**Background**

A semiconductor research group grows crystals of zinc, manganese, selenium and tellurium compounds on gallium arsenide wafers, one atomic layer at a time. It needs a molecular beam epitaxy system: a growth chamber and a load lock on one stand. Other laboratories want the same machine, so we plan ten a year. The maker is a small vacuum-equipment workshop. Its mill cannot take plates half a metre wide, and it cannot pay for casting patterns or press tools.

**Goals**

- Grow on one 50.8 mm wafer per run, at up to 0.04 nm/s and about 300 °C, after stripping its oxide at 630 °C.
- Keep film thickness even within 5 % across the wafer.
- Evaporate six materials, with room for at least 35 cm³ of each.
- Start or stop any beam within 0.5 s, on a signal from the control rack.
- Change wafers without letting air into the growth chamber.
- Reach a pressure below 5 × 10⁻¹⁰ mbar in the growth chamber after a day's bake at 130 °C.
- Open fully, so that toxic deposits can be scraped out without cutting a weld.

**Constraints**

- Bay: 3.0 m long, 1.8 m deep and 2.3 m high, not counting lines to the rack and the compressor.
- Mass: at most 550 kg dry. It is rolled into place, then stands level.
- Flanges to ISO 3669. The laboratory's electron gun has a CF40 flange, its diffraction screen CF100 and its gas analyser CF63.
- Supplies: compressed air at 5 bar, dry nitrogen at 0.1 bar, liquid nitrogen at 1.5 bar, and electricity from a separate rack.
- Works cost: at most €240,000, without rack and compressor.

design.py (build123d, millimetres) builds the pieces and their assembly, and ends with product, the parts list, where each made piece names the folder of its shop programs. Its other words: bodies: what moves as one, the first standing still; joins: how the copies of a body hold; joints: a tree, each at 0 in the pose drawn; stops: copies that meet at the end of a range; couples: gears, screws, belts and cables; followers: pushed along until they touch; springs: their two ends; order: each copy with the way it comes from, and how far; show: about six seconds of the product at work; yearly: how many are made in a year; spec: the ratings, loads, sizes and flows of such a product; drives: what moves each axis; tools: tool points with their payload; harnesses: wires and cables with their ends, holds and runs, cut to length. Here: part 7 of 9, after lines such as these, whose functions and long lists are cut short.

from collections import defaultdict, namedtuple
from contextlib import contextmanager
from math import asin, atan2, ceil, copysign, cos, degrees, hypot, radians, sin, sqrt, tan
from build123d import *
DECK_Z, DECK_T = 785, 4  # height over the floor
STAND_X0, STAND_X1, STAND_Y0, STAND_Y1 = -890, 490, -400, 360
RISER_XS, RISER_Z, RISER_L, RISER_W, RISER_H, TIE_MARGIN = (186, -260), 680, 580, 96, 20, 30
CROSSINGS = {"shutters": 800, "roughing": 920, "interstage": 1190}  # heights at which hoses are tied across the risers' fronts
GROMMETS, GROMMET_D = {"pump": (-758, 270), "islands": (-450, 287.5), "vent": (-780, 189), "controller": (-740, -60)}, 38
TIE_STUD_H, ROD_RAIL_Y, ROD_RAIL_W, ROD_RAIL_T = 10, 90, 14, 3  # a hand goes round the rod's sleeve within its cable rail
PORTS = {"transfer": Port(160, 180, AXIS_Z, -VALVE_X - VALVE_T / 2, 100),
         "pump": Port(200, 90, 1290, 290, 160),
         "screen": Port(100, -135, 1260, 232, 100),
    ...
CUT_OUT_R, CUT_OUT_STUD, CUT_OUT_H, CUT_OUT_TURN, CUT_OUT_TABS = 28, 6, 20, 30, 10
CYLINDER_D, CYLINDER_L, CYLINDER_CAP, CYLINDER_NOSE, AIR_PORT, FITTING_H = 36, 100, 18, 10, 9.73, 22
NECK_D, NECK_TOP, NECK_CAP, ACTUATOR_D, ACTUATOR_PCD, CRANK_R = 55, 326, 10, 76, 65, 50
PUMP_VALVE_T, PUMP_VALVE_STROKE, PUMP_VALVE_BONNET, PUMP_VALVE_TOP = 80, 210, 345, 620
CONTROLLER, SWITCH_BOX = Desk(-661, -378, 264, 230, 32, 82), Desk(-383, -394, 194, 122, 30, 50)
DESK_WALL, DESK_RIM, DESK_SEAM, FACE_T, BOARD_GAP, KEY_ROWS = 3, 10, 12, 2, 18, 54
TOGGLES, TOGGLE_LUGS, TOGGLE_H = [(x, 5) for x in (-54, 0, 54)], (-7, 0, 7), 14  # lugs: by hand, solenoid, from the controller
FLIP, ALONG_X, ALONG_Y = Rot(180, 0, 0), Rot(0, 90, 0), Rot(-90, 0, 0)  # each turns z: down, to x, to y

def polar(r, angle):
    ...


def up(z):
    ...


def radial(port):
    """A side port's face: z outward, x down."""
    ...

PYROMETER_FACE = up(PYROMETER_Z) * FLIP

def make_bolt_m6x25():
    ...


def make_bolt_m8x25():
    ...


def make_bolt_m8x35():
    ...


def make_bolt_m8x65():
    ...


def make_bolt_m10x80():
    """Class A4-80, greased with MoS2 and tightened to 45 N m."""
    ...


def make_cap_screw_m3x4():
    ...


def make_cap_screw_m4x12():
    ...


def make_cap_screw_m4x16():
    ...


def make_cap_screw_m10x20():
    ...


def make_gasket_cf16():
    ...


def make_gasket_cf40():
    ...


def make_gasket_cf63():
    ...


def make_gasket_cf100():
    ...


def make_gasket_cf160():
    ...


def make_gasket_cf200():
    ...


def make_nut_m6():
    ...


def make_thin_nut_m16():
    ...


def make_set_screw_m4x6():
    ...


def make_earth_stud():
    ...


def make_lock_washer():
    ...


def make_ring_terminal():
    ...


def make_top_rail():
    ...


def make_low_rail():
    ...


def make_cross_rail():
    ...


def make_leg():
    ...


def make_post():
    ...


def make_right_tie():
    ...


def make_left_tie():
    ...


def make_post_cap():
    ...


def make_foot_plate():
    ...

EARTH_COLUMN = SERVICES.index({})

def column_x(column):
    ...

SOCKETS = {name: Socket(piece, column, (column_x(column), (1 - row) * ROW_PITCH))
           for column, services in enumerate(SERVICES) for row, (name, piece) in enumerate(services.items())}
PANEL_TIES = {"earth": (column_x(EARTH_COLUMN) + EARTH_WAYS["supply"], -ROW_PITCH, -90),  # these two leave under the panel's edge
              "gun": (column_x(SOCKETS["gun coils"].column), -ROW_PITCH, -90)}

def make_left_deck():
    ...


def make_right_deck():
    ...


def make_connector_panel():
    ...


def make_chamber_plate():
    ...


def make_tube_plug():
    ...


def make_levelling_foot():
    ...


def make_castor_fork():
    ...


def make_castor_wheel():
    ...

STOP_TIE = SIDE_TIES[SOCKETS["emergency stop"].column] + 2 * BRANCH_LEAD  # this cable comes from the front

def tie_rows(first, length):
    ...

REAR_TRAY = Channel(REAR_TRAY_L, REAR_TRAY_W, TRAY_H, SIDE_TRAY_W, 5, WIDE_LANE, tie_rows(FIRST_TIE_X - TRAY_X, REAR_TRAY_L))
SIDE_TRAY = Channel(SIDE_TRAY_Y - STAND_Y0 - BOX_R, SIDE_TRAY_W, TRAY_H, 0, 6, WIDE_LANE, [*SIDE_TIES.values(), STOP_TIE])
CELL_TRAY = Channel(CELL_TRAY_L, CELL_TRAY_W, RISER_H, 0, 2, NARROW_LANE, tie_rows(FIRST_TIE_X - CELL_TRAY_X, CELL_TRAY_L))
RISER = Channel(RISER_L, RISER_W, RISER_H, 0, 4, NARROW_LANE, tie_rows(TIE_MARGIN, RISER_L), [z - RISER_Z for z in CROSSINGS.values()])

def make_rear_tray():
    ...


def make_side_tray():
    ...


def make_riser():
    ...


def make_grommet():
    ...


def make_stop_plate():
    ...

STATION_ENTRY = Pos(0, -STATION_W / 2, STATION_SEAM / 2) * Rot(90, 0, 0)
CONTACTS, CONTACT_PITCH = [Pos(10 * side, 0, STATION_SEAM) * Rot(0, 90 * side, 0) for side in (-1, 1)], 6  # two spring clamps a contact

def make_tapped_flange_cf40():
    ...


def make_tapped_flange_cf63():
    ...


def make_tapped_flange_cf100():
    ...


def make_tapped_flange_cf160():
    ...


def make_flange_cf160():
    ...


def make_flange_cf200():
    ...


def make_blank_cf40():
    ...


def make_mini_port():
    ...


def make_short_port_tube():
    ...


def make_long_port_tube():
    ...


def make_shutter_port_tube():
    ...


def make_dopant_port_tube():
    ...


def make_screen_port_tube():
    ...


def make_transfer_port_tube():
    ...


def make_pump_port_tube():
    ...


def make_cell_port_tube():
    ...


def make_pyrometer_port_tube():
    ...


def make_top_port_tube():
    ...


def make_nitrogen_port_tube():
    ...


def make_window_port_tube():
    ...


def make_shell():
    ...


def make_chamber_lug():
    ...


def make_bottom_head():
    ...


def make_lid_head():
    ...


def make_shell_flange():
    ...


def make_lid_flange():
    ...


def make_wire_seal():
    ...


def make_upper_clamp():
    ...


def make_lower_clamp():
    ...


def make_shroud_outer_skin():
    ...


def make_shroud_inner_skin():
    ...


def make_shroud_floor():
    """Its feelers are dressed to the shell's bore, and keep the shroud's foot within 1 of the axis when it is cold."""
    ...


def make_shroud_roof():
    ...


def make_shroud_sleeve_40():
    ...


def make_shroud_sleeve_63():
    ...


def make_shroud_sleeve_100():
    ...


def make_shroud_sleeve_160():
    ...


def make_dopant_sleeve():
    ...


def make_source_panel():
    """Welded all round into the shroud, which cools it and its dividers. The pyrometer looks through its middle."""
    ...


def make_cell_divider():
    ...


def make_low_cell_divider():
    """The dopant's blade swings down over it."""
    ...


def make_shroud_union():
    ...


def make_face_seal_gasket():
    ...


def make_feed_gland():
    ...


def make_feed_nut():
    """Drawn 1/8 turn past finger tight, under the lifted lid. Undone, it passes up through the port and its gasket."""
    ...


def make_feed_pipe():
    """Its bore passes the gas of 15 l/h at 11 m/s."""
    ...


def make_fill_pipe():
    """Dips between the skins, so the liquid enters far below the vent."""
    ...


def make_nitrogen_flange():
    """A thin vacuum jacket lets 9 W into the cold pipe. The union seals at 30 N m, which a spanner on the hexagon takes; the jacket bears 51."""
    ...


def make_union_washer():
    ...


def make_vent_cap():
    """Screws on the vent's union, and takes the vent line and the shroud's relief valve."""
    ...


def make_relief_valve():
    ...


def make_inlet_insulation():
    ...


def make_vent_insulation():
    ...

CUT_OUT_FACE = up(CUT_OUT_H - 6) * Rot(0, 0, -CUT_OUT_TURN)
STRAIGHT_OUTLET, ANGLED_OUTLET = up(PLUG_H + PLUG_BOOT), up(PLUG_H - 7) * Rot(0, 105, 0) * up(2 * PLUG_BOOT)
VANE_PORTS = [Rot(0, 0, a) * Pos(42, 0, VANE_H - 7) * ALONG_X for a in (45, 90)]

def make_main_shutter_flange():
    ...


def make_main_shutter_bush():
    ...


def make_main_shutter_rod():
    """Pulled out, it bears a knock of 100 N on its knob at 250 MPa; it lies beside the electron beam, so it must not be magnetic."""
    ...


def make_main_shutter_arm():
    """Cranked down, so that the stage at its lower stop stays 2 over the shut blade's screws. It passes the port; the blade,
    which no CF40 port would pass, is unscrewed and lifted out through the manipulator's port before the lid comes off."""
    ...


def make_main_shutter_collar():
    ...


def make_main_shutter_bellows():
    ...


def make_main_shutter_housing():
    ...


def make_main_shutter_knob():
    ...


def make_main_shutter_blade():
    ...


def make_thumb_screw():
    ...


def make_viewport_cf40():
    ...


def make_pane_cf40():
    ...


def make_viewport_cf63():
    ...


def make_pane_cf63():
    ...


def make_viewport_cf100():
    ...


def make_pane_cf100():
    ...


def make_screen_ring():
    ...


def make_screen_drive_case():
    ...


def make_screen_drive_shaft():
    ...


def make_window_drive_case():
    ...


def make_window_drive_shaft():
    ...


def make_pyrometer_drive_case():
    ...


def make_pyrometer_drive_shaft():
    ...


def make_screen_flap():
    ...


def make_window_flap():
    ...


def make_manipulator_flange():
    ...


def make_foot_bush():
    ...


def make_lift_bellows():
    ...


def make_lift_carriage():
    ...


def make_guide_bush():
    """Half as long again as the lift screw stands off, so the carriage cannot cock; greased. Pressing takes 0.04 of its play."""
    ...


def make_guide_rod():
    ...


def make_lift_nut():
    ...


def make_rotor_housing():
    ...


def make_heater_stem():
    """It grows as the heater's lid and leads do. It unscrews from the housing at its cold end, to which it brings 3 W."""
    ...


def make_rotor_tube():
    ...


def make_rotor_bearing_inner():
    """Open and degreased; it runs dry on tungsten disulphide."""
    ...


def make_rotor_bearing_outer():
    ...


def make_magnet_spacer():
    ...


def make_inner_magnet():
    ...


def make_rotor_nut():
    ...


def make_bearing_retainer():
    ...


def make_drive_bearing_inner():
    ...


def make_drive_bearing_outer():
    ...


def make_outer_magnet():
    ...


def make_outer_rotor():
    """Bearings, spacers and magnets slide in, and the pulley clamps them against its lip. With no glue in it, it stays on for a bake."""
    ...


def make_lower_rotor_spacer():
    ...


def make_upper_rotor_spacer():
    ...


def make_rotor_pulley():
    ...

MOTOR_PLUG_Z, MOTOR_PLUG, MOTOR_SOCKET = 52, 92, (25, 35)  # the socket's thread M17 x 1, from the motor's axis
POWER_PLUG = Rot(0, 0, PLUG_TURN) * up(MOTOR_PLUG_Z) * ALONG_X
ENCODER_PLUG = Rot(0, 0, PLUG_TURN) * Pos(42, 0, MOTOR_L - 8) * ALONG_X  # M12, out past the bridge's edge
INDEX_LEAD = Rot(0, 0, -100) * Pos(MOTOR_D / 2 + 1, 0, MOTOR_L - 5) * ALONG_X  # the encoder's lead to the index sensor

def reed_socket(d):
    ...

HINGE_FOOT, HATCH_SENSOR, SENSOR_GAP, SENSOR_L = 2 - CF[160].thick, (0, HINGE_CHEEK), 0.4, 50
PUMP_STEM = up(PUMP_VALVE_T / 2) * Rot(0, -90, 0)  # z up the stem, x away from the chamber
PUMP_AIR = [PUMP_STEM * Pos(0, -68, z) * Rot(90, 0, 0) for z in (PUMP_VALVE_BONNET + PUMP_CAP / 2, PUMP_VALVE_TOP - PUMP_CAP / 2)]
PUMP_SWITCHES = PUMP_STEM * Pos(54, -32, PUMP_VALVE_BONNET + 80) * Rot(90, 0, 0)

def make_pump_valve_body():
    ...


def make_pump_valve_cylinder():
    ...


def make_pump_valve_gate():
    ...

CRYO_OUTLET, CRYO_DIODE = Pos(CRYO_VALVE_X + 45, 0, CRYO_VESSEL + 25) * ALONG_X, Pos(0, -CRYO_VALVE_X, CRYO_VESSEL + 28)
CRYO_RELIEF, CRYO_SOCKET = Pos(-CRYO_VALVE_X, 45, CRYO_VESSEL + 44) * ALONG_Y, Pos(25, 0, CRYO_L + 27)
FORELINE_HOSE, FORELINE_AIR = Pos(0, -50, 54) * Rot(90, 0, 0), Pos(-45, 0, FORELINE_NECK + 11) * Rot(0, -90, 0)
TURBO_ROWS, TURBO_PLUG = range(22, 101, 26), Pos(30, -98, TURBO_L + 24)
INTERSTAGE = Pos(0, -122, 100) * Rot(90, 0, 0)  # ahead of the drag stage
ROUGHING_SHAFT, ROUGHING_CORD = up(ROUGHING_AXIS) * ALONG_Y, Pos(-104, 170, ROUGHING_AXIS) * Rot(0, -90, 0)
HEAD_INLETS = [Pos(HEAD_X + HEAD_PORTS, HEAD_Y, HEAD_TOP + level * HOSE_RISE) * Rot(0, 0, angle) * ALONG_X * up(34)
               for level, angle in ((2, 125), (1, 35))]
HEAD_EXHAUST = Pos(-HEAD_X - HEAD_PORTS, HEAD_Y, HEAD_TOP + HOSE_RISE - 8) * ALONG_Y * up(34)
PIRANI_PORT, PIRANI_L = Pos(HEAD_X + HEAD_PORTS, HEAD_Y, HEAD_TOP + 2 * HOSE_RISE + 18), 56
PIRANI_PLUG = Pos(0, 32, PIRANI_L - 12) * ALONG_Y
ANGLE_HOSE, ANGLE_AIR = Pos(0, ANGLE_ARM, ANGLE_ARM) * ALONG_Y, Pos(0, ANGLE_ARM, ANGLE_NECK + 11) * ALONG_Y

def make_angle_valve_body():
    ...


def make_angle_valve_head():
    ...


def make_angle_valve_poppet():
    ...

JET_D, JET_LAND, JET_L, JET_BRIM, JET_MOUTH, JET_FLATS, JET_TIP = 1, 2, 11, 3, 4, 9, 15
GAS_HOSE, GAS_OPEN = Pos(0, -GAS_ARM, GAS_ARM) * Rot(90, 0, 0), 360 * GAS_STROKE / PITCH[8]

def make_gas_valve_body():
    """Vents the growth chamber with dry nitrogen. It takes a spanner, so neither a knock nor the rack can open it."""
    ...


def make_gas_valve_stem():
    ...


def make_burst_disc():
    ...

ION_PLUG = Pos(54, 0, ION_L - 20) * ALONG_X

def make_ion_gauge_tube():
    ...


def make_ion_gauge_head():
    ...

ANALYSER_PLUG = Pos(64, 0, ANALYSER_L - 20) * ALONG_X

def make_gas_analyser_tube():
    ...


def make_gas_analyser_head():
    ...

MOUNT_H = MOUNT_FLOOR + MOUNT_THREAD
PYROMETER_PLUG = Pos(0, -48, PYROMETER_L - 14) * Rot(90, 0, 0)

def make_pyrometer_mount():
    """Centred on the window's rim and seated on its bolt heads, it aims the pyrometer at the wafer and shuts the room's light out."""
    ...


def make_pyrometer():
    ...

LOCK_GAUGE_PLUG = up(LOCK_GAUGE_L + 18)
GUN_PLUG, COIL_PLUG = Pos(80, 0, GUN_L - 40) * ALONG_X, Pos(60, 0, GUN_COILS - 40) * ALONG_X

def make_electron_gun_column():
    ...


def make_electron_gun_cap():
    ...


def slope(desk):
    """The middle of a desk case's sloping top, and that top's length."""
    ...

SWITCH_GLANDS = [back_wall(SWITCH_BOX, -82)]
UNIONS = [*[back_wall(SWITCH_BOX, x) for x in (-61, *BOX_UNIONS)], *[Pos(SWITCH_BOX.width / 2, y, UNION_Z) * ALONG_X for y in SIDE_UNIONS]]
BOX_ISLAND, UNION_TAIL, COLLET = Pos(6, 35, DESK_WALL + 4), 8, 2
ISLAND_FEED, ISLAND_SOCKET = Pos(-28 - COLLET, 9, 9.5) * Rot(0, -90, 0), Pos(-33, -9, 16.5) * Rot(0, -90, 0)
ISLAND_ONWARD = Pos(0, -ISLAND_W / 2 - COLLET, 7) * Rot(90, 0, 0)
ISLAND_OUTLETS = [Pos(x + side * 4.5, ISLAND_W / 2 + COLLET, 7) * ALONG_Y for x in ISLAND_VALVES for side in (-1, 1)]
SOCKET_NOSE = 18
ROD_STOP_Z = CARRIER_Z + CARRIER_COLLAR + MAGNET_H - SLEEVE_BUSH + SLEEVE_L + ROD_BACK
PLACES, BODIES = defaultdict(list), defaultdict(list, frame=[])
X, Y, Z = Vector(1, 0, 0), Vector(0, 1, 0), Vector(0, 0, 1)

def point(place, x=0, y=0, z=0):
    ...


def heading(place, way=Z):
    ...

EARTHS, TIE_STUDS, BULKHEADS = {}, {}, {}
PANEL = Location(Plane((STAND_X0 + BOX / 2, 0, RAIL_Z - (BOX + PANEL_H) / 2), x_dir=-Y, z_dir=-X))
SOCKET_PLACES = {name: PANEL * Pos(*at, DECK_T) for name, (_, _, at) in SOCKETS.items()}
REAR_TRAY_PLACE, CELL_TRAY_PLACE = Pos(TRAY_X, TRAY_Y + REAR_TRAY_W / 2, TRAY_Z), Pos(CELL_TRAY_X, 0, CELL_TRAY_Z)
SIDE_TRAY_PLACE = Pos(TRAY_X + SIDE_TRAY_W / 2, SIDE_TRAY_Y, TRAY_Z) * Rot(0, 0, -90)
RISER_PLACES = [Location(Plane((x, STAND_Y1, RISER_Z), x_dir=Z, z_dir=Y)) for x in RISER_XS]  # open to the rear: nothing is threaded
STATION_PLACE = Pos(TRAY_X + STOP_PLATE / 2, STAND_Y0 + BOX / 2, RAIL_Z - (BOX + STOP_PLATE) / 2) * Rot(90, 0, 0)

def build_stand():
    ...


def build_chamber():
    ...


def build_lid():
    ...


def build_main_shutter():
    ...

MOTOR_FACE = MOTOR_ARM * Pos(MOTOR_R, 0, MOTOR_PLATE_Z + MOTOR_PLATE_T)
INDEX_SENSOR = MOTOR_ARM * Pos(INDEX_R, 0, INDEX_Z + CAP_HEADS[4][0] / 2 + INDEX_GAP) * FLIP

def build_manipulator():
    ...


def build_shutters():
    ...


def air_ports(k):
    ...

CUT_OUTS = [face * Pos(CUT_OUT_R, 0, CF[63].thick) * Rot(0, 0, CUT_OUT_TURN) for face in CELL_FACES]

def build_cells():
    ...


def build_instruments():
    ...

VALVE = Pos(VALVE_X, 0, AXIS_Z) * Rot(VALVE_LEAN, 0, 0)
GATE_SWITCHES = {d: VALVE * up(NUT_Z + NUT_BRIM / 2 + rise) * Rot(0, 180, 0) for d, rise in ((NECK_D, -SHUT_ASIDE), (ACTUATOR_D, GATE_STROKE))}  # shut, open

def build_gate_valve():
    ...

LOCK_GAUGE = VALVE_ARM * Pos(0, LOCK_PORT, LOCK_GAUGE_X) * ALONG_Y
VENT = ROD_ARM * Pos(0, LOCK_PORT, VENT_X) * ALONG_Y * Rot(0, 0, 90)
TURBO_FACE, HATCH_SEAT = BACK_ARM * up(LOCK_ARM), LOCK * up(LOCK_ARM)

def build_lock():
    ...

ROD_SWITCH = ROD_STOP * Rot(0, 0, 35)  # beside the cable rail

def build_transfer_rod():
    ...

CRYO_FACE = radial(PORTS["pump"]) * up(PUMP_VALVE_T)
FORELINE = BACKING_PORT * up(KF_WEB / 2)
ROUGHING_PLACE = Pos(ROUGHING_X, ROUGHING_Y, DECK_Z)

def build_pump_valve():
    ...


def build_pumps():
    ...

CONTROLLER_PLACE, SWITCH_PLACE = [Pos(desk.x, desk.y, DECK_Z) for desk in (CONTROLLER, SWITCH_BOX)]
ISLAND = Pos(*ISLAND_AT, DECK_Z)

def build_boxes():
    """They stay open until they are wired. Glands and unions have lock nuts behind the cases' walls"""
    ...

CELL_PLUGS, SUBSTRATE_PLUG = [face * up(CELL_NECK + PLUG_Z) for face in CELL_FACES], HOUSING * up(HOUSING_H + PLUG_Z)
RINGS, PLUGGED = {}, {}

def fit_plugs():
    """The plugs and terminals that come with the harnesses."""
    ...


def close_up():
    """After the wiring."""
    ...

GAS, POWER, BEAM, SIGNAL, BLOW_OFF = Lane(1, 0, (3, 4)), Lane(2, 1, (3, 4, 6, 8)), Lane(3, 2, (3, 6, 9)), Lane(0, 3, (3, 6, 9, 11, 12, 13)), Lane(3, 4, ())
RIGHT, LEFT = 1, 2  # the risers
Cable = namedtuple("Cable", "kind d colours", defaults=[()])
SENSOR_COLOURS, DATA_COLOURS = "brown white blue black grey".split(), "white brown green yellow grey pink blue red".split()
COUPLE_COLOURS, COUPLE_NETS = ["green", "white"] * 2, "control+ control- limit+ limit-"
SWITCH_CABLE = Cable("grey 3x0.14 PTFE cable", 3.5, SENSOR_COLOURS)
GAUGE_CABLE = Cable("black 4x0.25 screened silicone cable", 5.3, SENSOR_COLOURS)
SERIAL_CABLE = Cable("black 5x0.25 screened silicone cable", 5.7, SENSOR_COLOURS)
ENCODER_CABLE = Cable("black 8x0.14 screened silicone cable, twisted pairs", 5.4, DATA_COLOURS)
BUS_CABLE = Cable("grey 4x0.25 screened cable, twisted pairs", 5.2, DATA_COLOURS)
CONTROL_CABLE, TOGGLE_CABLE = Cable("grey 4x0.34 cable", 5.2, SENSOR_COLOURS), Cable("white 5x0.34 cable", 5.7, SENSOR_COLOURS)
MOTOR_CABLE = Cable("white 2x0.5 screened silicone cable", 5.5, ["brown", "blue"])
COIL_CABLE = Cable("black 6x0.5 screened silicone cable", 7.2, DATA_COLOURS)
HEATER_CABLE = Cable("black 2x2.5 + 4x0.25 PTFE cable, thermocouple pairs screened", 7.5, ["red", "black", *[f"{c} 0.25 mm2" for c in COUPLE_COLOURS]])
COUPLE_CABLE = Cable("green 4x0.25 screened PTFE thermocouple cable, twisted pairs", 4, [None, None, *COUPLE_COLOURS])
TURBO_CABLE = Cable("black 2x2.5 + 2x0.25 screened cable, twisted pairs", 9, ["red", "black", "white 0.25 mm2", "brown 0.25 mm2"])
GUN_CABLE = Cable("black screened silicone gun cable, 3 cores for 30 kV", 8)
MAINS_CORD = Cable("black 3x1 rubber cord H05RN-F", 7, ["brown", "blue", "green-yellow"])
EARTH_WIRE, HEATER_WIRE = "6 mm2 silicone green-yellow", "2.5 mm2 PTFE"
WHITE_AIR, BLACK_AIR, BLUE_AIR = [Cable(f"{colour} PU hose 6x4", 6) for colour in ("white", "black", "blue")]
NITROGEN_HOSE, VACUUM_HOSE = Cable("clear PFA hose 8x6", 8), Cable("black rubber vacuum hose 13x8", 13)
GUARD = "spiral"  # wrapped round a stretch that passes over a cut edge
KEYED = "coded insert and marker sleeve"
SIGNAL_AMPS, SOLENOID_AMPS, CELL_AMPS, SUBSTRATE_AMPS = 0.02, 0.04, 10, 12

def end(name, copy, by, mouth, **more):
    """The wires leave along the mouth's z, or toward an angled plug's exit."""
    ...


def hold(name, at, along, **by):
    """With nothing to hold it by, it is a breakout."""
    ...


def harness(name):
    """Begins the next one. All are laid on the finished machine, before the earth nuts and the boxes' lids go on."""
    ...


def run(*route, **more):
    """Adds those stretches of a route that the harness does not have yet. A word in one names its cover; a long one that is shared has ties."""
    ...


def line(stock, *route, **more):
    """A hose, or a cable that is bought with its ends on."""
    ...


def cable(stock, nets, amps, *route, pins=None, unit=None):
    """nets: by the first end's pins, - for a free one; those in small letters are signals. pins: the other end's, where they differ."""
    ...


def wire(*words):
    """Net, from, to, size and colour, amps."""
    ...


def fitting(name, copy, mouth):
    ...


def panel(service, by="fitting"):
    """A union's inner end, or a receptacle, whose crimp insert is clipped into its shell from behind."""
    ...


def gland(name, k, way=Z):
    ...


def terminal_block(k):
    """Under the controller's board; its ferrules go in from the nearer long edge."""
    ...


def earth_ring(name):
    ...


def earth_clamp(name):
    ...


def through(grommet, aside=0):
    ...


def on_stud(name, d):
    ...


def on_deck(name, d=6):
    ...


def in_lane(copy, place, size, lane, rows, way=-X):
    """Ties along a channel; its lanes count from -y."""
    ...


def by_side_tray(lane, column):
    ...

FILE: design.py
def by_rear_tray(lane, row):
    return in_lane("Rear tray-1", REAR_TRAY_PLACE, REAR_TRAY, REAR_TRAY.lanes - 1 - lane.tray, REAR_TRAY.ties[row - 1::-1])


def by_cell_tray(lane, row):
    return in_lane("Cell tray-1", CELL_TRAY_PLACE, CELL_TRAY, lane, CELL_TRAY.ties[row - 1::-1])


def by_riser(k, lane, row):
    """Down a riser from a row of its slots, and along the rear tray."""
    return [*in_lane(f"Riser-{k}", RISER_PLACES[k - 1], RISER, lane.riser, RISER.ties[row - 1::-1]), *by_rear_tray(lane, {RIGHT: 6, LEFT: 3}[k])]


def to_panel(lane, service, by="fitting"):
    return [*by_side_tray(lane, SOCKETS[service].column), panel(service, by)]


def across_riser(k, name, d):
    return hold(f"riser {k}", (RISER_XS[k - 1], STAND_Y1 - d / 2, CROSSINGS[name]), -X, tie=f"Riser-{k}")


def to_rack(y, d, name="rack"):
    """Down to the floor, and along it."""
    return [(-1560, y, d), end(name, None, "open", Pos(-2300, y, d / 2) * ALONG_X)]


def under_panel(name, y, d):
    tie = hold("panel", point(PANEL, *PANEL_TIES[name][:2], -d / 2), -Z, tie="Connector panel-1")
    return [tie, (-880, tie.at.Y, 480), (-1100, y - 20, 150), *to_rack(y, d)]


def wire_cells():
    """Each heater's + wire passes its plug, and comes back to it by the cut-out on the cell's flange."""
    harness("Cells")
    for k, (place, cut_out, row) in enumerate(zip(CELL_PLUGS, CUT_OUTS, (5, 4, 4, 5, 6, 6)), 1):
        name = f"cell {k}"
        plug = end(name, f"Feedthrough-{k + 1}", "M17 6", place * STRAIGHT_OUTLET, drawn=f"Heater plug-{k}", amps=15, keyed="length and marker sleeve")
        tabs = end(f"cut-out {k}", f"Thermal cutout-{k}", "spade 6.3", cut_out * CUT_OUT_FACE * up(1), row=heading(place, Y), pitch=CUT_OUT_TABS)
        branch = hold(f"branch {k}", point(place * STRAIGHT_OUTLET, z=25), heading(place))
        route = [plug, branch, point(place * STRAIGHT_OUTLET, z=45), *by_cell_tray(1, row), panel(name, "M23 6")]
        run(*route, cover="grey braid")
        run(tabs, branch)
        wire(f"{name} +30V", f"panel {name}.1", f"{tabs.name}.1", f"{HEATER_WIRE} red", CELL_AMPS)
        wire(f"{name} HEATER", f"{tabs.name}.2", f"{name}.1", f"{HEATER_WIRE} orange", CELL_AMPS)
        wire(f"{name} 0V", f"panel {name}.2", f"{name}.2", f"{HEATER_WIRE} black", CELL_AMPS)
        cable(COUPLE_CABLE, f"- - {COUPLE_NETS}", 0, *route)
    harness("Pyrometer and lock gauge")
    cable(GAUGE_CABLE, "+24V loop+ 0V loop-", 0.1, end("pyrometer", "Pyrometer-1", "M12 4", PYROMETER_FACE * up(MOUNT_H) * PYROMETER_PLUG, exit=-X),
          (-75, 20, 635), (-160, -10, 600), *by_cell_tray(0, 4), panel("pyrometer", "M12 4"))
    cable(GAUGE_CABLE, "+24V common 0V pressure", 0.1, end("lock gauge", "Lock gauge head-1", "M12 4", LOCK_GAUGE * LOCK_GAUGE_PLUG, exit=X),
          (-462, -4, 930), (-450, -12, 780), (-445, -12, 640), *by_cell_tray(0, 2), panel("lock gauge", "M12 4"))


def wire_power():
    """The heater's and the motor's cables take the lift's travel in their free arcs. Unplugged, they leave the lid free to lift."""
    harness("Power and earth")
    heater = end("substrate heater", "Feedthrough-1", "M17 6", SUBSTRATE_PLUG * ANGLED_OUTLET, drawn="Angled heater plug-1", amps=15)
    cable(HEATER_CABLE, f"+30V 0V {COUPLE_NETS}", SUBSTRATE_AMPS, heater, (115, 42, 1888), (190, 95, 1815), (208, 130, 1700), on_stud("right rim", HEATER_CABLE.d),
          (215, 133, 1521), (265, 95, 1515), (294, 58, 1498), on_stud("spare port", HEATER_CABLE.d), (270, 110, 1365), (205, 260, 1335),
          *by_riser(RIGHT, POWER, 5), *to_panel(POWER, "substrate heater", "M23 6"))
    motor = end("motor", "Motor case-1", "M17 4", MOTOR_FACE * POWER_PLUG * up(MOTOR_PLUG), drawn="Motor plug-1")
    cable(MOTOR_CABLE, "M+ M-", 2, motor, (-170, 190, 1820), (-180, 205, 1710), on_stud("left rim", MOTOR_CABLE.d), (-180, 260, 1440), (-235, 355, 1330),
          *by_riser(LEFT, POWER, 5), *to_panel(POWER, "motor", "M17 4"))
    cable(TURBO_CABLE, "+48V 0V rs485a rs485b", 9, end("turbo", "Turbo foot-1", "M23 8", TURBO_FACE * TURBO_PLUG, exit=X), (-400, 465, 1165),
          *by_riser(LEFT, POWER, 3), *to_panel(POWER, "turbo", "M23 8"))
    transfer_port, to_bar = on_stud("transfer port", 7), by_side_tray(POWER, EARTH_COLUMN)
    run(earth_ring("lid"), (-208, -160, 1565), (-238, -70, 1460), transfer_port, cover="blue sleeve")
    run(transfer_port, (-258, 170, 1285), (-252, 320, 1295), *by_riser(LEFT, POWER, 5), *to_bar, (-815, -105, 580), earth_clamp("lid"))
    run(earth_ring("shell"), (-8, 300, 1003), (-80, 400, 992), (-205, 402, 935), GUARD, *by_riser(LEFT, POWER, 2), *to_bar,
        (-815, -92, 585), earth_clamp("shell"))
    for name in ("lid", "shell"):
        wire("PE", f"{name} stud.1", f"{name} clamp.1", EARTH_WIRE)
    harness("Lock bond")
    run(earth_ring("lock"), (-610, 124, 1335), (-520, 122, 1318), (-400, 112, 1368), (-270, 85, 1425), earth_ring("bond"), cover="sleeve")
    wire("PE", "lock stud.1", "bond stud.1", EARTH_WIRE)
    harness("Pump cord")
    cable(MAINS_CORD, "L N PE", 1.5, end("diaphragm pump", "Roughing pump case-1", "lead", ROUGHING_PLACE * ROUGHING_CORD), through("pump", -7),
          panel("diaphragm pump", "M12 power 4"), pins=(1, 3, 4), unit="")  # S-coding: 4 is the leading earth pin
    harness("Cold head")  # it leaves with the compressor's helium lines
    stock = Cable("black 4x0.75 rubber cable", 7.5, ["brown", "black", "green-yellow", "grey"])
    cable(stock, "U V PE W", 0.5, end("cold head", "Cryopump head-1", "M23 6", CRYO_FACE * CRYO_SOCKET, exit=-Z), (0, 985, 250), (0, 1150, stock.d),
          end("compressor", None, "open", Pos(0, 1400, stock.d / 2) * Rot(90, 0, 0)), unit="")


def wire_gun():
    """The 15 kV cable is potted into the gun's cap, and goes to its supply unbroken."""
    harness("Electron gun")
    face, down = radial(PORTS["gun"]), by_riser(RIGHT, BEAM, 3)
    cable(COIL_CABLE, "FOCUS+ FOCUS- X+ X- Y+ Y-", 2, end("gun coils", "Electron gun column-1", "M17 6", face * COIL_PLUG),
          (298, 362, 1078), (240, 392, 1045), GUARD, *down, *to_panel(BEAM, "gun coils", "M17 6"))
    line(GUN_CABLE, end("gun", "Electron gun cap-1", "lead", face * GUN_PLUG), (470, 500, 1070), (290, 420, 1045), GUARD, *down,
         *by_side_tray(BEAM, SOCKETS["gun coils"].column), (-738, -125, 580), (-800, -147, 650), *under_panel("gun", -90, GUN_CABLE.d), amps=2)


def wire_signals():
    harness("Signals")
    rod = [hold(f"cylinder {k}", point(radial(PORTS["pump"]) * PUMP_STEM, 36, -43, PUMP_VALVE_BONNET + z), -Z, tie="Pump valve cylinder-1")
           for k, z in enumerate((170, 130), 1)]
    down = [hold("valve branch", (150, 385, 1540), -Z), *by_riser(RIGHT, SIGNAL, 5)]
    cable(ENCODER_CABLE, "0V +5V a+ a- b+ b- index +24V", 0.1, end("encoder", "Motor case-1", "M12 8", MOTOR_FACE * ENCODER_PLUG, exit=Z),
          (-108, 108, 2000), (-60, 200, 2075), (35, 335, 2020), (58, 375, 1900), *rod, (105, 378, 1640), *down, *to_panel(SIGNAL, "encoder", "M12 8"))
    cable(GAUGE_CABLE, "+24V open 0V shut", 0.1, end("pump gate", "Pump valve cylinder-1", "M12 4", radial(PORTS["pump"]) * PUMP_SWITCHES), *down,
          *to_panel(SIGNAL, "pump gate", "M12 4"))
    cable(SERIAL_CABLE, "+24V common 0V pressure trip", 0.7, end("ion gauge", "Ion gauge head-1", "M12 5", radial(PORTS["gauge"]) * ION_PLUG,
                                                                 exit=Vector(polar(1, 150))),
          (210, 290, 1375), (160, 350, 1310), *by_riser(RIGHT, SIGNAL, 5), *to_panel(SIGNAL, "ion gauge", "M12 5"))
    cable(GAUGE_CABLE, "i+ v+ i- v-", 0, end("diode", "Cryopump vessel-1", "M12 4", CRYO_FACE * CRYO_DIODE, exit=X), (145, 650, 1265), (160, 470, 1200),
          *by_riser(RIGHT, SIGNAL, 4), *to_panel(SIGNAL, "diode", "M12 4"))
    cable(SERIAL_CABLE, "+24V txd 0V rxd common", 1.3, end("analyser", "Gas analyser head-1", "M12 5", radial(PORTS["analyser"]) * ANALYSER_PLUG, exit=Y),
          (-330, 380, 1260), (-300, 398, 1180), *by_riser(LEFT, SIGNAL, 4), *to_panel(SIGNAL, "analyser", "M12 5"))
    cable(GAUGE_CABLE, "+24V common 0V pressure", 0.1, end("foreline gauge", "Foreline gauge-1", "M12 4", ROUGHING_PLACE * PIRANI_PORT * PIRANI_PLUG),
          (-430, 345, 1015), (-320, 398, 930), GUARD, *by_riser(LEFT, SIGNAL, 2), *to_panel(SIGNAL, "foreline gauge", "M12 4"))
    onward = [on_stud("valve rim", 7), (-375, 250, 1160), (-325, 392, 1070), GUARD, *by_riser(LEFT, SIGNAL, 3), *to_panel(SIGNAL, "lock switches", "M12 8")]
    shut, opened = [place * reed_socket(d) for d, place in GATE_SWITCHES.items()]
    hatch = end("hatch", "Hatch sensor-1", "M8 4", HATCH_SEAT * Pos(*HATCH_SENSOR, -SENSOR_GAP - SENSOR_L) * FLIP, exit=X)
    cable(SWITCH_CABLE, "+24V - 0V shut", 0.1, hatch, (-605, 98, 1335), on_stud("lock neck", SWITCH_CABLE.d), (-440, 100, 1305), *onward, pins=(1, 2, 3))
    cable(SWITCH_CABLE, "+24V - 0V on", 0.1, end("gate shut", "Shut sensor-1", "M8 4", shut), on_stud("valve flange", 5), *onward, pins=(4, 5, 6))
    cable(SWITCH_CABLE, "+24V - - on", 0.1, end("gate open", f"Reed switch {ACTUATOR_D}-1", "M8 4", opened, exit=Vector(heading(VALVE, -Z))),
          point(VALVE, 0, 118, 320), on_stud("valve flange", 5), *onward, pins=(7, 8))
    harness("Index lead")
    cable(SWITCH_CABLE, "+24V - 0V index", 0.1, end("index sensor", "Index sensor-1", "M8 4", INDEX_SENSOR * up(-SENSOR_L) * FLIP),
          (-37, 40, 1913), (-37, 62, 1913), (-49, 69, 1913), end("encoder", "Motor case-1", "lead", MOTOR_FACE * INDEX_LEAD), unit="encoder")


def pipe_gases():
    harness("Air and nitrogen")
    pump, down = radial(PORTS["pump"]), [hold("valve branch", (178, 345, 1540), -Z), *by_riser(RIGHT, GAS, 5)]
    line(BLUE_AIR, fitting("pump gate open", "Pump valve cylinder-1", pump * PUMP_AIR[0]), (150, 335, 1640), *down, *to_panel(GAS, "pump gate open"))
    line(BLUE_AIR, fitting("pump gate shut", "Pump valve cylinder-1", pump * PUMP_AIR[1]), (135, 335, 1840), *down, *to_panel(GAS, "pump gate shut"))
    line(BLUE_AIR, fitting("roughing valve", "Angle valve head-1", radial(PORTS["roughing"]) * ANGLE_AIR), (280, 320, 1172), (225, 402, 1160), GUARD,
         *by_riser(RIGHT, GAS, 4), *to_panel(GAS, "roughing valve"))
    line(NITROGEN_HOSE, fitting("chamber vent", "Gas valve body-1", radial(PORTS["gas inlet"]) * GAS_HOSE), (-208, 200, 1465), (-240, 335, 1350),
         *by_riser(LEFT, GAS, 5), *to_panel(GAS, "chamber nitrogen"))
    line(BLUE_AIR, fitting("foreline valve", "Foreline valve body-1", FORELINE * FORELINE_AIR), (-650, 440, 990), on_stud("rear rail", BLUE_AIR.d),
         *by_rear_tray(GAS, 1), *to_panel(GAS, "foreline valve"))
    line(BLUE_AIR, fitting("island", "Valve island-1", ISLAND * ISLAND_FEED), on_deck("feed"), (-456, 255, 818), through("islands"), (-480, 340, 620),
         *by_rear_tray(GAS, 1), *to_panel(GAS, "islands"))
    harness("Lock vent and rod switch")
    x, y = GROMMETS["vent"]
    down = [hold("upper branch", (x - 30, y + 15, 960), (1, -1, -8)), hold("lower branch", (x, y, DECK_Z - 25), -Z)]
    line(Cable("black FKM hose 8x6", 8), fitting("vent jet", "Vent jet-1", VENT * ANGLE_HOSE * up(JET_BRIM)), *down, panel("lock nitrogen"))
    line(BLACK_AIR, fitting("vent valve", "Angle valve head-2", VENT * ANGLE_AIR), *down, panel("vent valve"))
    rail = [hold(f"rail tie {k}", point(PLACES["Cable rail"][0], 0, ROD_RAIL_Y + ROD_RAIL_T + SWITCH_CABLE.d / 2, z), X, tie="Cable rail-1")
            for k, z in enumerate(reversed(tie_rows(TIE_MARGIN, ROD_STOP_Z)), 1)]
    inlet = hold("valve inlet", point(VENT * ANGLE_HOSE, -10 - SWITCH_CABLE.d / 2, 0, -3), -Z, tie="Angle valve body-2")
    cable(SWITCH_CABLE, "+24V - - home", 0.1, end("rod switch", f"Reed switch {NECK_D}-1", "M8 4", ROD_SWITCH * reed_socket(NECK_D)), *rail,
          (-915, 135, 1243), (-855, 196, 1226), inlet, *down, panel("rod switch", "M12 4"))


def pipe_vacuum():
    backing, chamber = [fitting("pump", "Roughing pump fittings-1", ROUGHING_PLACE * mouth) for mouth in HEAD_INLETS]
    harness("Foreline")
    line(VACUUM_HOSE, fitting("valve", "Foreline valve body-1", FORELINE * FORELINE_HOSE), backing)
    harness("Roughing hose")
    line(VACUUM_HOSE, fitting("valve", "Angle valve body-1", radial(PORTS["roughing"]) * ANGLE_HOSE), (262, 260, 1150), (305, 330, 1000),
         *[across_riser(k, "roughing", VACUUM_HOSE.d) for k in (RIGHT, LEFT)], (-360, 290, 945), chamber)
    harness("Interstage hose")
    line(VACUUM_HOSE, fitting("cryopump", "Cryopump vessel-1", CRYO_FACE * CRYO_OUTLET), (-18, 650, 1105), (-70, 570, 1090), (-150, 420, 1160),
         across_riser(LEFT, "interstage", VACUUM_HOSE.d), fitting("turbo", "Turbo case-1", TURBO_FACE * INTERSTAGE))
    harness("Relief hose")
    line(VACUUM_HOSE, fitting("cryopump", "Cryopump vessel-1", CRYO_FACE * CRYO_RELIEF), (-160, 630, 1335), (-225, 450, 1225), *by_riser(LEFT, BLOW_OFF, 4)[:-1],
         panel("relief"))
    harness("Exhaust hose")
    line(VACUUM_HOSE, fitting("pump", "Roughing pump fittings-1", ROUGHING_PLACE * HEAD_EXHAUST), (-730, 268, 910), through("pump", 5), panel("exhaust"))


def shutter_ports(k):
    return [fitting(f"shutter {k} {side}", f"Air fitting-{2 * k - 1 + n}", place * up(FITTING_H))
            for n, (side, place) in enumerate(zip(("open", "shut"), air_ports(k)))]


def box_union(k, inside=False):
    return fitting(f"union {k + 1}", f"Box union-{k + 1}", SWITCH_PLACE * UNIONS[k] * (up(-UNION_TAIL) * FLIP if inside else up(FITTING_H)))


def pipe_shutters():
    harness("Front shutter hoses")
    ways = [(5, (-12, -405, 980), (-65, -375, 890), (-160, -326, 826)), (6, (-22, -475, 980), (-75, -415, 868), (-160, -318, 808)),
            (4, (-360, -205, 970), (-346, -190, 860)), (3, (-416, -228, 970), (-374, -190, 860)),
            (2, (-385, 140, 1005), (-410, -50, 950), (-402, -180, 835)), (1, (-422, 170, 1000), (-428, -50, 935), (-425, -180, 830))]
    for port, (union, *points) in zip([port for k in (1, 2, 3) for port in shutter_ports(k)], ways):
        line(WHITE_AIR, port, *points, box_union(union))
    line(WHITE_AIR, box_union(0), on_deck("box feed"), fitting("island", "Valve island-1", ISLAND * ISLAND_ONWARD))
    harness("Switch box hoses")
    for k, (port, union) in enumerate(zip([ISLAND_FEED, *ISLAND_OUTLETS], (0, 1, 2, 3, 4, 6, 5)), 1):
        line(WHITE_AIR, fitting(f"port {k}", "Box island-1", SWITCH_PLACE * BOX_ISLAND * port), box_union(union, inside=True))
    harness("Rear shutter hoses")
    vane = [fitting(f"dopant {side}", "Vane actuator case-1", radial(PORTS["dopant shutter"]) * mouth) for side, mouth in zip(("open", "shut"), VANE_PORTS)]
    left = [hold("shutter 4 branch", (-130, STAND_Y1 - 10, CROSSINGS["shutters"]), -X), across_riser(LEFT, "shutters", 18), on_deck("shutters", 18)]
    right = [hold("shutter 5 branch", (330, 325, 880), (-1, 1, -3)), across_riser(RIGHT, "shutters", 15), *left]
    dopant = [on_stud("chamber plate", 8), (305, 290, 1000), GUARD, *right]
    ports = [port for pair in (shutter_ports(4), shutter_ports(5), vane) for port in reversed(pair)]
    for k, (port, route, outlet) in enumerate(zip(ports, (left, left, right, right, dopant, dopant), ISLAND_OUTLETS), 1):
        line(BLACK_AIR, port, *route, fitting(f"port {k}", "Valve island-1", ISLAND * outlet))

def wire_controls():
    """In each box a loop lets the lid be lifted off and stood beside its opening."""
    def inside(place, *points):
        return [point(place, *p) for p in points]

    harness("Controller supply")
    loop = inside(CONTROLLER_PLACE, (-72, 180, 44), (-100, 205, 30), (-124, 160, 10), (-80, 105, 8), (-30, 150, 14))
    cable(BUS_CABLE, "VIN GND A B", 0.3, terminal_block(1), *loop, gland("gland", 1), (-715, -75, 815), through("controller"),
          panel("controller", "M12 4"), pins=(1, 3, 2, 4), unit="")
    harness("Island cable")
    loop = inside(CONTROLLER_PLACE, (0, 150, 12), (10, 70, 8), (40, 42, 11), (66, 64, 22))
    cable(CONTROL_CABLE, "+24V OUT4 OUT5 OUT6", 3 * SOLENOID_AMPS, end("island", "Valve island-1", "M8 4", ISLAND * ISLAND_SOCKET),
          (-530, 92, 792), on_deck("island"), gland("gland", 2, -Z), *loop, terminal_block(2), unit="")
    harness("Switch box")  # each solenoid lies between +24 V and its toggle, which gives it 0 V, nothing, or the controller's output
    box, lid, size = SWITCH_PLACE, SWITCH_PLACE * slope(SWITCH_BOX)[0], "0.34 mm2"
    jacket = end("jacket", None, "strip", box * SWITCH_GLANDS[0] * up(-12))
    cable(TOGGLE_CABLE._replace(colours="brown white black grey blue".split()), "+24V OUT1 OUT2 OUT3 GND", 3 * SOLENOID_AMPS, terminal_block(3),
          *inside(CONTROLLER_PLACE, (52, 195, 38), (20, 175, 24), (60, 145, 8), (102, 175, 16)), gland("controller gland", 3),
          (-528, -100, 810), (-502, -130, 800), (-480, -205, 800), gland("box gland", 4, -Z), jacket, unit="")
    branch = hold("branch", point(box, -60, 98, 31), X)
    run(jacket._replace(way=-jacket.way), branch)
    run(end("island", "Box island-1", "M8 4", box * BOX_ISLAND * ISLAND_SOCKET), *inside(box, (-80, 47, 22), (-80, 80, 27)), branch, cover="sleeve")
    route = [branch, *inside(box, (10, 108, 32), (70, 112, 32), (88, 98, 32))]
    wire("+24V", "jacket.1", "island.1", f"{size} brown", 3 * SOLENOID_AMPS)
    for k, ((x, y), colour) in enumerate(zip(TOGGLES[::-1], ("white", "black", "grey")), 1):
        tape = hold(f"pad {k}", point(lid, x + 14, y + 22, -FACE_T - 3), -X, by="tape", on="Switch panel-1")
        run(*route, tape, cover="sleeve")
        route = [tape]
        lugs = lid * Pos(x - 1.5, y, -TOGGLE_H - 2.5) * Rot(0, -90, 0)
        run(tape, point(lid, x - 20, y + 14, -TOGGLE_H + 2),
            end(f"toggle {k}", f"Toggle switch-{4 - k}", "solder", lugs, row=heading(lid, Y), pitch=TOGGLE_LUGS[2]))
        wire("GND", f"toggle {k - 1}.1" if k > 1 else "jacket.5", f"toggle {k}.1", f"{size} blue", 3 * SOLENOID_AMPS)
        wire(f"SOLENOID{k}", f"toggle {k}.2", f"island.{5 - k}", f"{size} violet", SOLENOID_AMPS)
        wire(f"OUT{k}", f"jacket.{k + 1}", f"toggle {k}.3", f"{size} {colour}", SOLENOID_AMPS)
    harness("Emergency stop")
    jacket = end("jacket", None, "strip", STATION_PLACE * STATION_ENTRY * up(-10))
    cable(CONTROL_CABLE, "STOP1 STOP1_BACK STOP2 STOP2_BACK", 0.1, jacket, gland("gland", 5),
          *in_lane("Side tray-1", SIDE_TRAY_PLACE, SIDE_TRAY, 2, [STOP_TIE]), panel("emergency stop", "M12 4"), unit="")
    for k, (side, place) in enumerate(zip((-1, 1), CONTACTS), 1):
        run(jacket._replace(way=-jacket.way), *inside(STATION_PLACE, (15 * side, -17, 12), (24 * side, 2, 8), (20 * side, 23, 16), (25 * side, 12, 28)),
            end(f"contact {k}", "Stop box lid-1", "ferrule", STATION_PLACE * place, row=heading(STATION_PLACE, Y), pitch=CONTACT_PITCH))
        for pin, net in enumerate((f"STOP{k}", f"STOP{k}_BACK"), 1):
            wire(net, f"jacket.{2 * k - 2 + pin}", f"contact {k}.{pin}", f"0.34 mm2 {SENSOR_COLOURS[2 * k - 3 + pin]}", 0.1)


def wire_rack():
    """The rack's cables are bought made up, pin to pin. They hang from the panel in looms, as do the hoses."""
    stock = {"Hose union": (VACUUM_HOSE, 0), "Gas union": (NITROGEN_HOSE, 0), "Air union": (BLUE_AIR, 0), "Mains inlet": (MAINS_CORD, 1.5),
             "Power socket": (Cable("grey 2x2.5 + 4x0.25 screened cable, twisted pairs", 10), SUBSTRATE_AMPS),
             "Drive socket": (Cable("grey 6x0.75 screened cable", 8), 2), "Signal socket": (Cable("grey screened cordset, twisted pairs", 6), 1.3)}
    looms = [("extraction", "hoses", [0], 230), ("rack", "mains cord", [1], 190), ("rack", "hoses", range(2, 5), 140),
             ("rack", "power", range(5, 8), 20), ("rack", "signals", range(8, 14), -140)]  # where to, what, the panel's columns, y on the floor
    for goal, name, columns, y in looms:
        harness(f"{goal.capitalize()} {name}")
        lines = {service: stock[socket.piece] for service, socket in SOCKETS.items() if socket.column in columns}
        middle, across = (-1130, (y - column_x(sum(columns) / len(columns))) / 2, 470), 1.2 * hypot(*[kind.d for kind, _ in lines.values()])
        loom = [hold("loom", middle, (-2, 0, -3)) if len(lines) > 1 else middle, (-1290, y, 180), *to_rack(y, across, goal)]
        for service, (kind, amps) in lines.items():
            mouth = SOCKET_PLACES[service] * up(SOCKET_NOSE)
            if amps:
                line(kind, end(service, BULKHEADS[service], PLUGGED[service], mouth, keyed=KEYED), *loom, amps=amps)
            else:
                line(kind, fitting(service, BULKHEADS[service], mouth), *loom)
    harness("Protective conductor")
    run(earth_clamp("supply"), *under_panel("earth", -60, 6))
    wire("PE", "supply clamp.1", "rack.1", "10 mm2 green-yellow")


for build in (build_stand, build_chamber, build_lid, build_pump_valve, build_main_shutter, build_instruments, build_manipulator,
              build_shutters, build_cells, build_gate_valve, build_lock, build_transfer_rod, build_pumps, build_boxes, fit_plugs,
              wire_cells, wire_power, wire_gun, wire_signals, pipe_gases, pipe_vacuum, pipe_shutters, wire_controls, wire_rack, close_up):
    build()


def copies(name, piece):
    return [place * piece for place in PLACES[name]]


if __name__ == "__main__":
    assembly = Compound(children=[
        *copies("Top rail", make_top_rail()),  # Top rail
        *copies("Leg", make_leg()),  # Leg
        *copies("Low rail", make_low_rail()),  # Low rail
        *copies("Cross rail", make_cross_rail()),  # Cross rail
        *copies("Post", make_post()),  # Post
        *copies("Left tie", make_left_tie()),  # Left tie
        *copies("Post cap", make_post_cap()),  # Post cap
        *copies("Right tie", make_right_tie()),  # Right tie
        *copies("Foot plate", make_foot_plate()),  # Foot plate
        *copies("Left deck", make_left_deck()),  # Left deck
        *copies("Right deck", make_right_deck()),  # Right deck
        *copies("Rear tray", make_rear_tray()),  # Rear tray
        *copies("Side tray", make_side_tray()),  # Side tray
        *copies("Riser", make_riser()),  # Riser
        *copies("Stop plate", make_stop_plate()),  # Stop plate
        *copies("Connector panel", make_connector_panel()),  # Connector panel
        *copies("Earth stud", make_earth_stud()),  # Earth stud
        *copies("Ring terminal", make_ring_terminal()),  # Ring terminal
        *copies("Lock washer", make_lock_washer()),  # Lock washer
        *copies("Nut M6", make_nut_m6()),  # Nut M6
        *copies("Tube plug", make_tube_plug()),  # Tube plug
        *copies("Castor fork", make_castor_fork()),  # Castor fork
        *copies("Castor wheel", make_castor_wheel()),  # Castor wheel
        *copies("Thin nut M16", make_thin_nut_m16()),  # Thin nut M16
        *copies("Levelling foot", make_levelling_foot()),  # Levelling foot
        *copies("Grommet", make_grommet()),  # Grommet
        *copies("Chamber plate", make_chamber_plate()),  # Chamber plate
        *copies("Cap screw M10x20", make_cap_screw_m10x20()),  # Cap screw M10x20
        *copies("Shell", make_shell()),  # Shell
        *copies("Bottom head", make_bottom_head()),  # Bottom head
        *copies("Shell flange", make_shell_flange()),  # Shell flange
        *copies("Chamber lug", make_chamber_lug()),  # Chamber lug
        *copies("Transfer port tube", make_transfer_port_tube()),  # Transfer port tube
        *copies("Flange CF160", make_flange_cf160()),  # Flange CF160
        *copies("Pump port tube", make_pump_port_tube()),  # Pump port tube
        *copies("Flange CF200", make_flange_cf200()),  # Flange CF200
        *copies("Screen port tube", make_screen_port_tube()),  # Screen port tube
        *copies("Tapped flange CF100", make_tapped_flange_cf100()),  # Tapped flange CF100
        *copies("Long port tube", make_long_port_tube()),  # Long port tube
        *copies("Tapped flange CF40", make_tapped_flange_cf40()),  # Tapped flange CF40
        *copies("Shutter port tube", make_shutter_port_tube()),  # Shutter port tube
        *copies("Tapped flange CF63", make_tapped_flange_cf63()),  # Tapped flange CF63
        *copies("Short port tube", make_short_port_tube()),  # Short port tube
        *copies("Mini port", make_mini_port()),  # Mini port
        *copies("Dopant port tube", make_dopant_port_tube()),  # Dopant port tube
        *copies("Pyrometer port tube", make_pyrometer_port_tube()),  # Pyrometer port tube
        *copies("Cell port tube", make_cell_port_tube()),  # Cell port tube
        *copies("Bolt M8x25", make_bolt_m8x25()),  # Bolt M8x25
        *copies("Wire seal", make_wire_seal()),  # Wire seal
        *copies("Lid flange", make_lid_flange()),  # Lid flange
        *copies("Lid head", make_lid_head()),  # Lid head
        *copies("Top port tube", make_top_port_tube()),  # Top port tube
        *copies("Tapped flange CF160", make_tapped_flange_cf160()),  # Tapped flange CF160
        *copies("Nitrogen port tube", make_nitrogen_port_tube()),  # Nitrogen port tube
        *copies("Window port tube", make_window_port_tube()),  # Window port tube
        *copies("Gasket CF40", make_gasket_cf40()),  # Gasket CF40
        *copies("Feed gland", make_feed_gland()),  # Feed gland
        *copies("Feed nut", make_feed_nut()),  # Feed nut
        *copies("Feed pipe", make_feed_pipe()),  # Feed pipe
        *copies("Nitrogen flange", make_nitrogen_flange()),  # Nitrogen flange
        *copies("Bolt M6x25", make_bolt_m6x25()),  # Bolt M6x25
        *copies("Shroud floor", make_shroud_floor()),  # Shroud floor
        *copies("Shroud inner skin", make_shroud_inner_skin()),  # Shroud inner skin
        *copies("Shroud outer skin", make_shroud_outer_skin()),  # Shroud outer skin
        *copies("Shroud sleeve 100", make_shroud_sleeve_100()),  # Shroud sleeve 100
        *copies("Shroud sleeve 160", make_shroud_sleeve_160()),  # Shroud sleeve 160
        *copies("Shroud sleeve 40", make_shroud_sleeve_40()),  # Shroud sleeve 40
        *copies("Shroud sleeve 63", make_shroud_sleeve_63()),  # Shroud sleeve 63
        *copies("Dopant sleeve", make_dopant_sleeve()),  # Dopant sleeve
        *copies("Source panel", make_source_panel()),  # Source panel
        *copies("Cell divider", make_cell_divider()),  # Cell divider
        *copies("Low cell divider", make_low_cell_divider()),  # Low cell divider
        *copies("Shroud roof", make_shroud_roof()),  # Shroud roof
        *copies("Fill pipe", make_fill_pipe()),  # Fill pipe
        *copies("Shroud union", make_shroud_union()),  # Shroud union
        *copies("Face seal gasket", make_face_seal_gasket()),  # Face seal gasket
        *copies("Upper clamp", make_upper_clamp()),  # Upper clamp
        *copies("Lower clamp", make_lower_clamp()),  # Lower clamp
        *copies("Bolt M10x80", make_bolt_m10x80()),  # Bolt M10x80
        *copies("Gasket CF16", make_gasket_cf16()),  # Gasket CF16
        *copies("Window drive case", make_window_drive_case()),  # Window drive case
        *copies("Window drive shaft", make_window_drive_shaft()),  # Window drive shaft
        *copies("Cap screw M4x16", make_cap_screw_m4x16()),  # Cap screw M4x16
        *copies("Window flap", make_window_flap()),  # Window flap
        *copies("Cap screw M3x4", make_cap_screw_m3x4()),  # Cap screw M3x4
        *copies("Union washer", make_union_washer()),  # Union washer
        *copies("Vent cap", make_vent_cap()),  # Vent cap
        *copies("Relief valve", make_relief_valve()),  # Relief valve
        *copies("Inlet insulation", make_inlet_insulation()),  # Inlet insulation
        *copies("Vent insulation", make_vent_insulation()),  # Vent insulation
        *copies("Gasket CF200", make_gasket_cf200()),  # Gasket CF200
        *copies("Pump valve body", make_pump_valve_body()),  # Pump valve body
        *copies("Pump valve cylinder", make_pump_valve_cylinder()),  # Pump valve cylinder
        *copies("Pump valve gate", make_pump_valve_gate()),  # Pump valve gate
        *copies("Bolt M8x35", make_bolt_m8x35()),  # Bolt M8x35
        *copies("Main shutter flange", make_main_shutter_flange()),  # Main shutter flange
        *copies("Main shutter bellows", make_main_shutter_bellows()),  # Main shutter bellows
        *copies("Main shutter bush", make_main_shutter_bush()),  # Main shutter bush
        *copies("Main shutter rod", make_main_shutter_rod()),  # Main shutter rod
        *copies("Main shutter collar", make_main_shutter_collar()),  # Main shutter collar
        *copies("Main shutter arm", make_main_shutter_arm()),  # Main shutter arm
        *copies("Main shutter housing", make_main_shutter_housing()),  # Main shutter housing
        *copies("Main shutter knob", make_main_shutter_knob()),  # Main shutter knob
        *copies("Thumb screw", make_thumb_screw()),  # Thumb screw
        *copies("Main shutter blade", make_main_shutter_blade()),  # Main shutter blade
        *copies("Gasket CF100", make_gasket_cf100()),  # Gasket CF100
        *copies("Screen ring", make_screen_ring()),  # Screen ring
        *copies("Screen drive case", make_screen_drive_case()),  # Screen drive case
        *copies("Screen drive shaft", make_screen_drive_shaft()),  # Screen drive shaft
        *copies("Screen flap", make_screen_flap()),  # Screen flap
        *copies("Viewport CF100", make_viewport_cf100()),  # Viewport CF100
        *copies("Pane CF100", make_pane_cf100()),  # Pane CF100
        *copies("Bolt M8x65", make_bolt_m8x65()),  # Bolt M8x65
        *copies("Pyrometer drive case", make_pyrometer_drive_case()),  # Pyrometer drive case
        *copies("Pyrometer drive shaft", make_pyrometer_drive_shaft()),  # Pyrometer drive shaft
        *copies("Gasket CF63", make_gasket_cf63()),  # Gasket CF63
        *copies("Viewport CF63", make_viewport_cf63()),  # Viewport CF63
        *copies("Pane CF63", make_pane_cf63()),  # Pane CF63
        *copies("Viewport CF40", make_viewport_cf40()),  # Viewport CF40
        *copies("Pane CF40", make_pane_cf40()),  # Pane CF40
        *copies("Blank CF40", make_blank_cf40()),  # Blank CF40
        *copies("Electron gun column", make_electron_gun_column()),  # Electron gun column
        *copies("Electron gun cap", make_electron_gun_cap()),  # Electron gun cap
        *copies("Ion gauge tube", make_ion_gauge_tube()),  # Ion gauge tube
        *copies("Ion gauge head", make_ion_gauge_head()),  # Ion gauge head
        *copies("Burst disc", make_burst_disc()),  # Burst disc
        *copies("Angle valve body", make_angle_valve_body()),  # Angle valve body
        *copies("Angle valve head", make_angle_valve_head()),  # Angle valve head
        *copies("Angle valve poppet", make_angle_valve_poppet()),  # Angle valve poppet
        *copies("Gas valve body", make_gas_valve_body()),  # Gas valve body
        *copies("Gas valve stem", make_gas_valve_stem()),  # Gas valve stem
        *copies("Gas analyser tube", make_gas_analyser_tube()),  # Gas analyser tube
        *copies("Gas analyser head", make_gas_analyser_head()),  # Gas analyser head
        *copies("Pyrometer mount", make_pyrometer_mount()),  # Pyrometer mount
        *copies("Set screw M4x6", make_set_screw_m4x6()),  # Set screw M4x6
        *copies("Pyrometer", make_pyrometer()),  # Pyrometer
        *copies("Gasket CF160", make_gasket_cf160()),  # Gasket CF160
        *copies("Manipulator flange", make_manipulator_flange()),  # Manipulator flange
        *copies("Foot bush", make_foot_bush()),  # Foot bush
        *copies("Lift bellows", make_lift_bellows()),  # Lift bellows
        *copies("Guide rod", make_guide_rod()),  # Guide rod
        *copies("Lift carriage", make_lift_carriage()),  # Lift carriage
        *copies("Guide bush", make_guide_bush()),  # Guide bush
        *copies("Lift nut", make_lift_nut()),  # Lift nut
        *copies("Rotor housing", make_rotor_housing()),  # Rotor housing
        *copies("Heater stem", make_heater_stem()),  # Heater stem
        *copies("Rotor tube", make_rotor_tube()),  # Rotor tube
        *copies("Rotor bearing inner", make_rotor_bearing_inner()),  # Rotor bearing inner
        *copies("Rotor bearing outer", make_rotor_bearing_outer()),  # Rotor bearing outer
        *copies("Magnet spacer", make_magnet_spacer()),  # Magnet spacer
        *copies("Inner magnet", make_inner_magnet()),  # Inner magnet
        *copies("Rotor nut", make_rotor_nut()),  # Rotor nut
        *copies("Bearing retainer", make_bearing_retainer()),  # Bearing retainer
        *copies("Outer rotor", make_outer_rotor()),  # Outer rotor
        *copies("Drive bearing inner", make_drive_bearing_inner()),  # Drive bearing inner
        *copies("Drive bearing outer", make_drive_bearing_outer()),  # Drive bearing outer
        *copies("Upper rotor spacer", make_upper_rotor_spacer()),  # Upper rotor spacer
        *copies("Outer magnet", make_outer_magnet()),  # Outer magnet
        *copies("Lower rotor spacer", make_lower_rotor_spacer()),  # Lower rotor spacer
        *copies("Rotor pulley", make_rotor_pulley()),  # Rotor pulley
        *copies("Cap screw M4x12", make_cap_screw_m4x12()),  # Cap screw M4x12
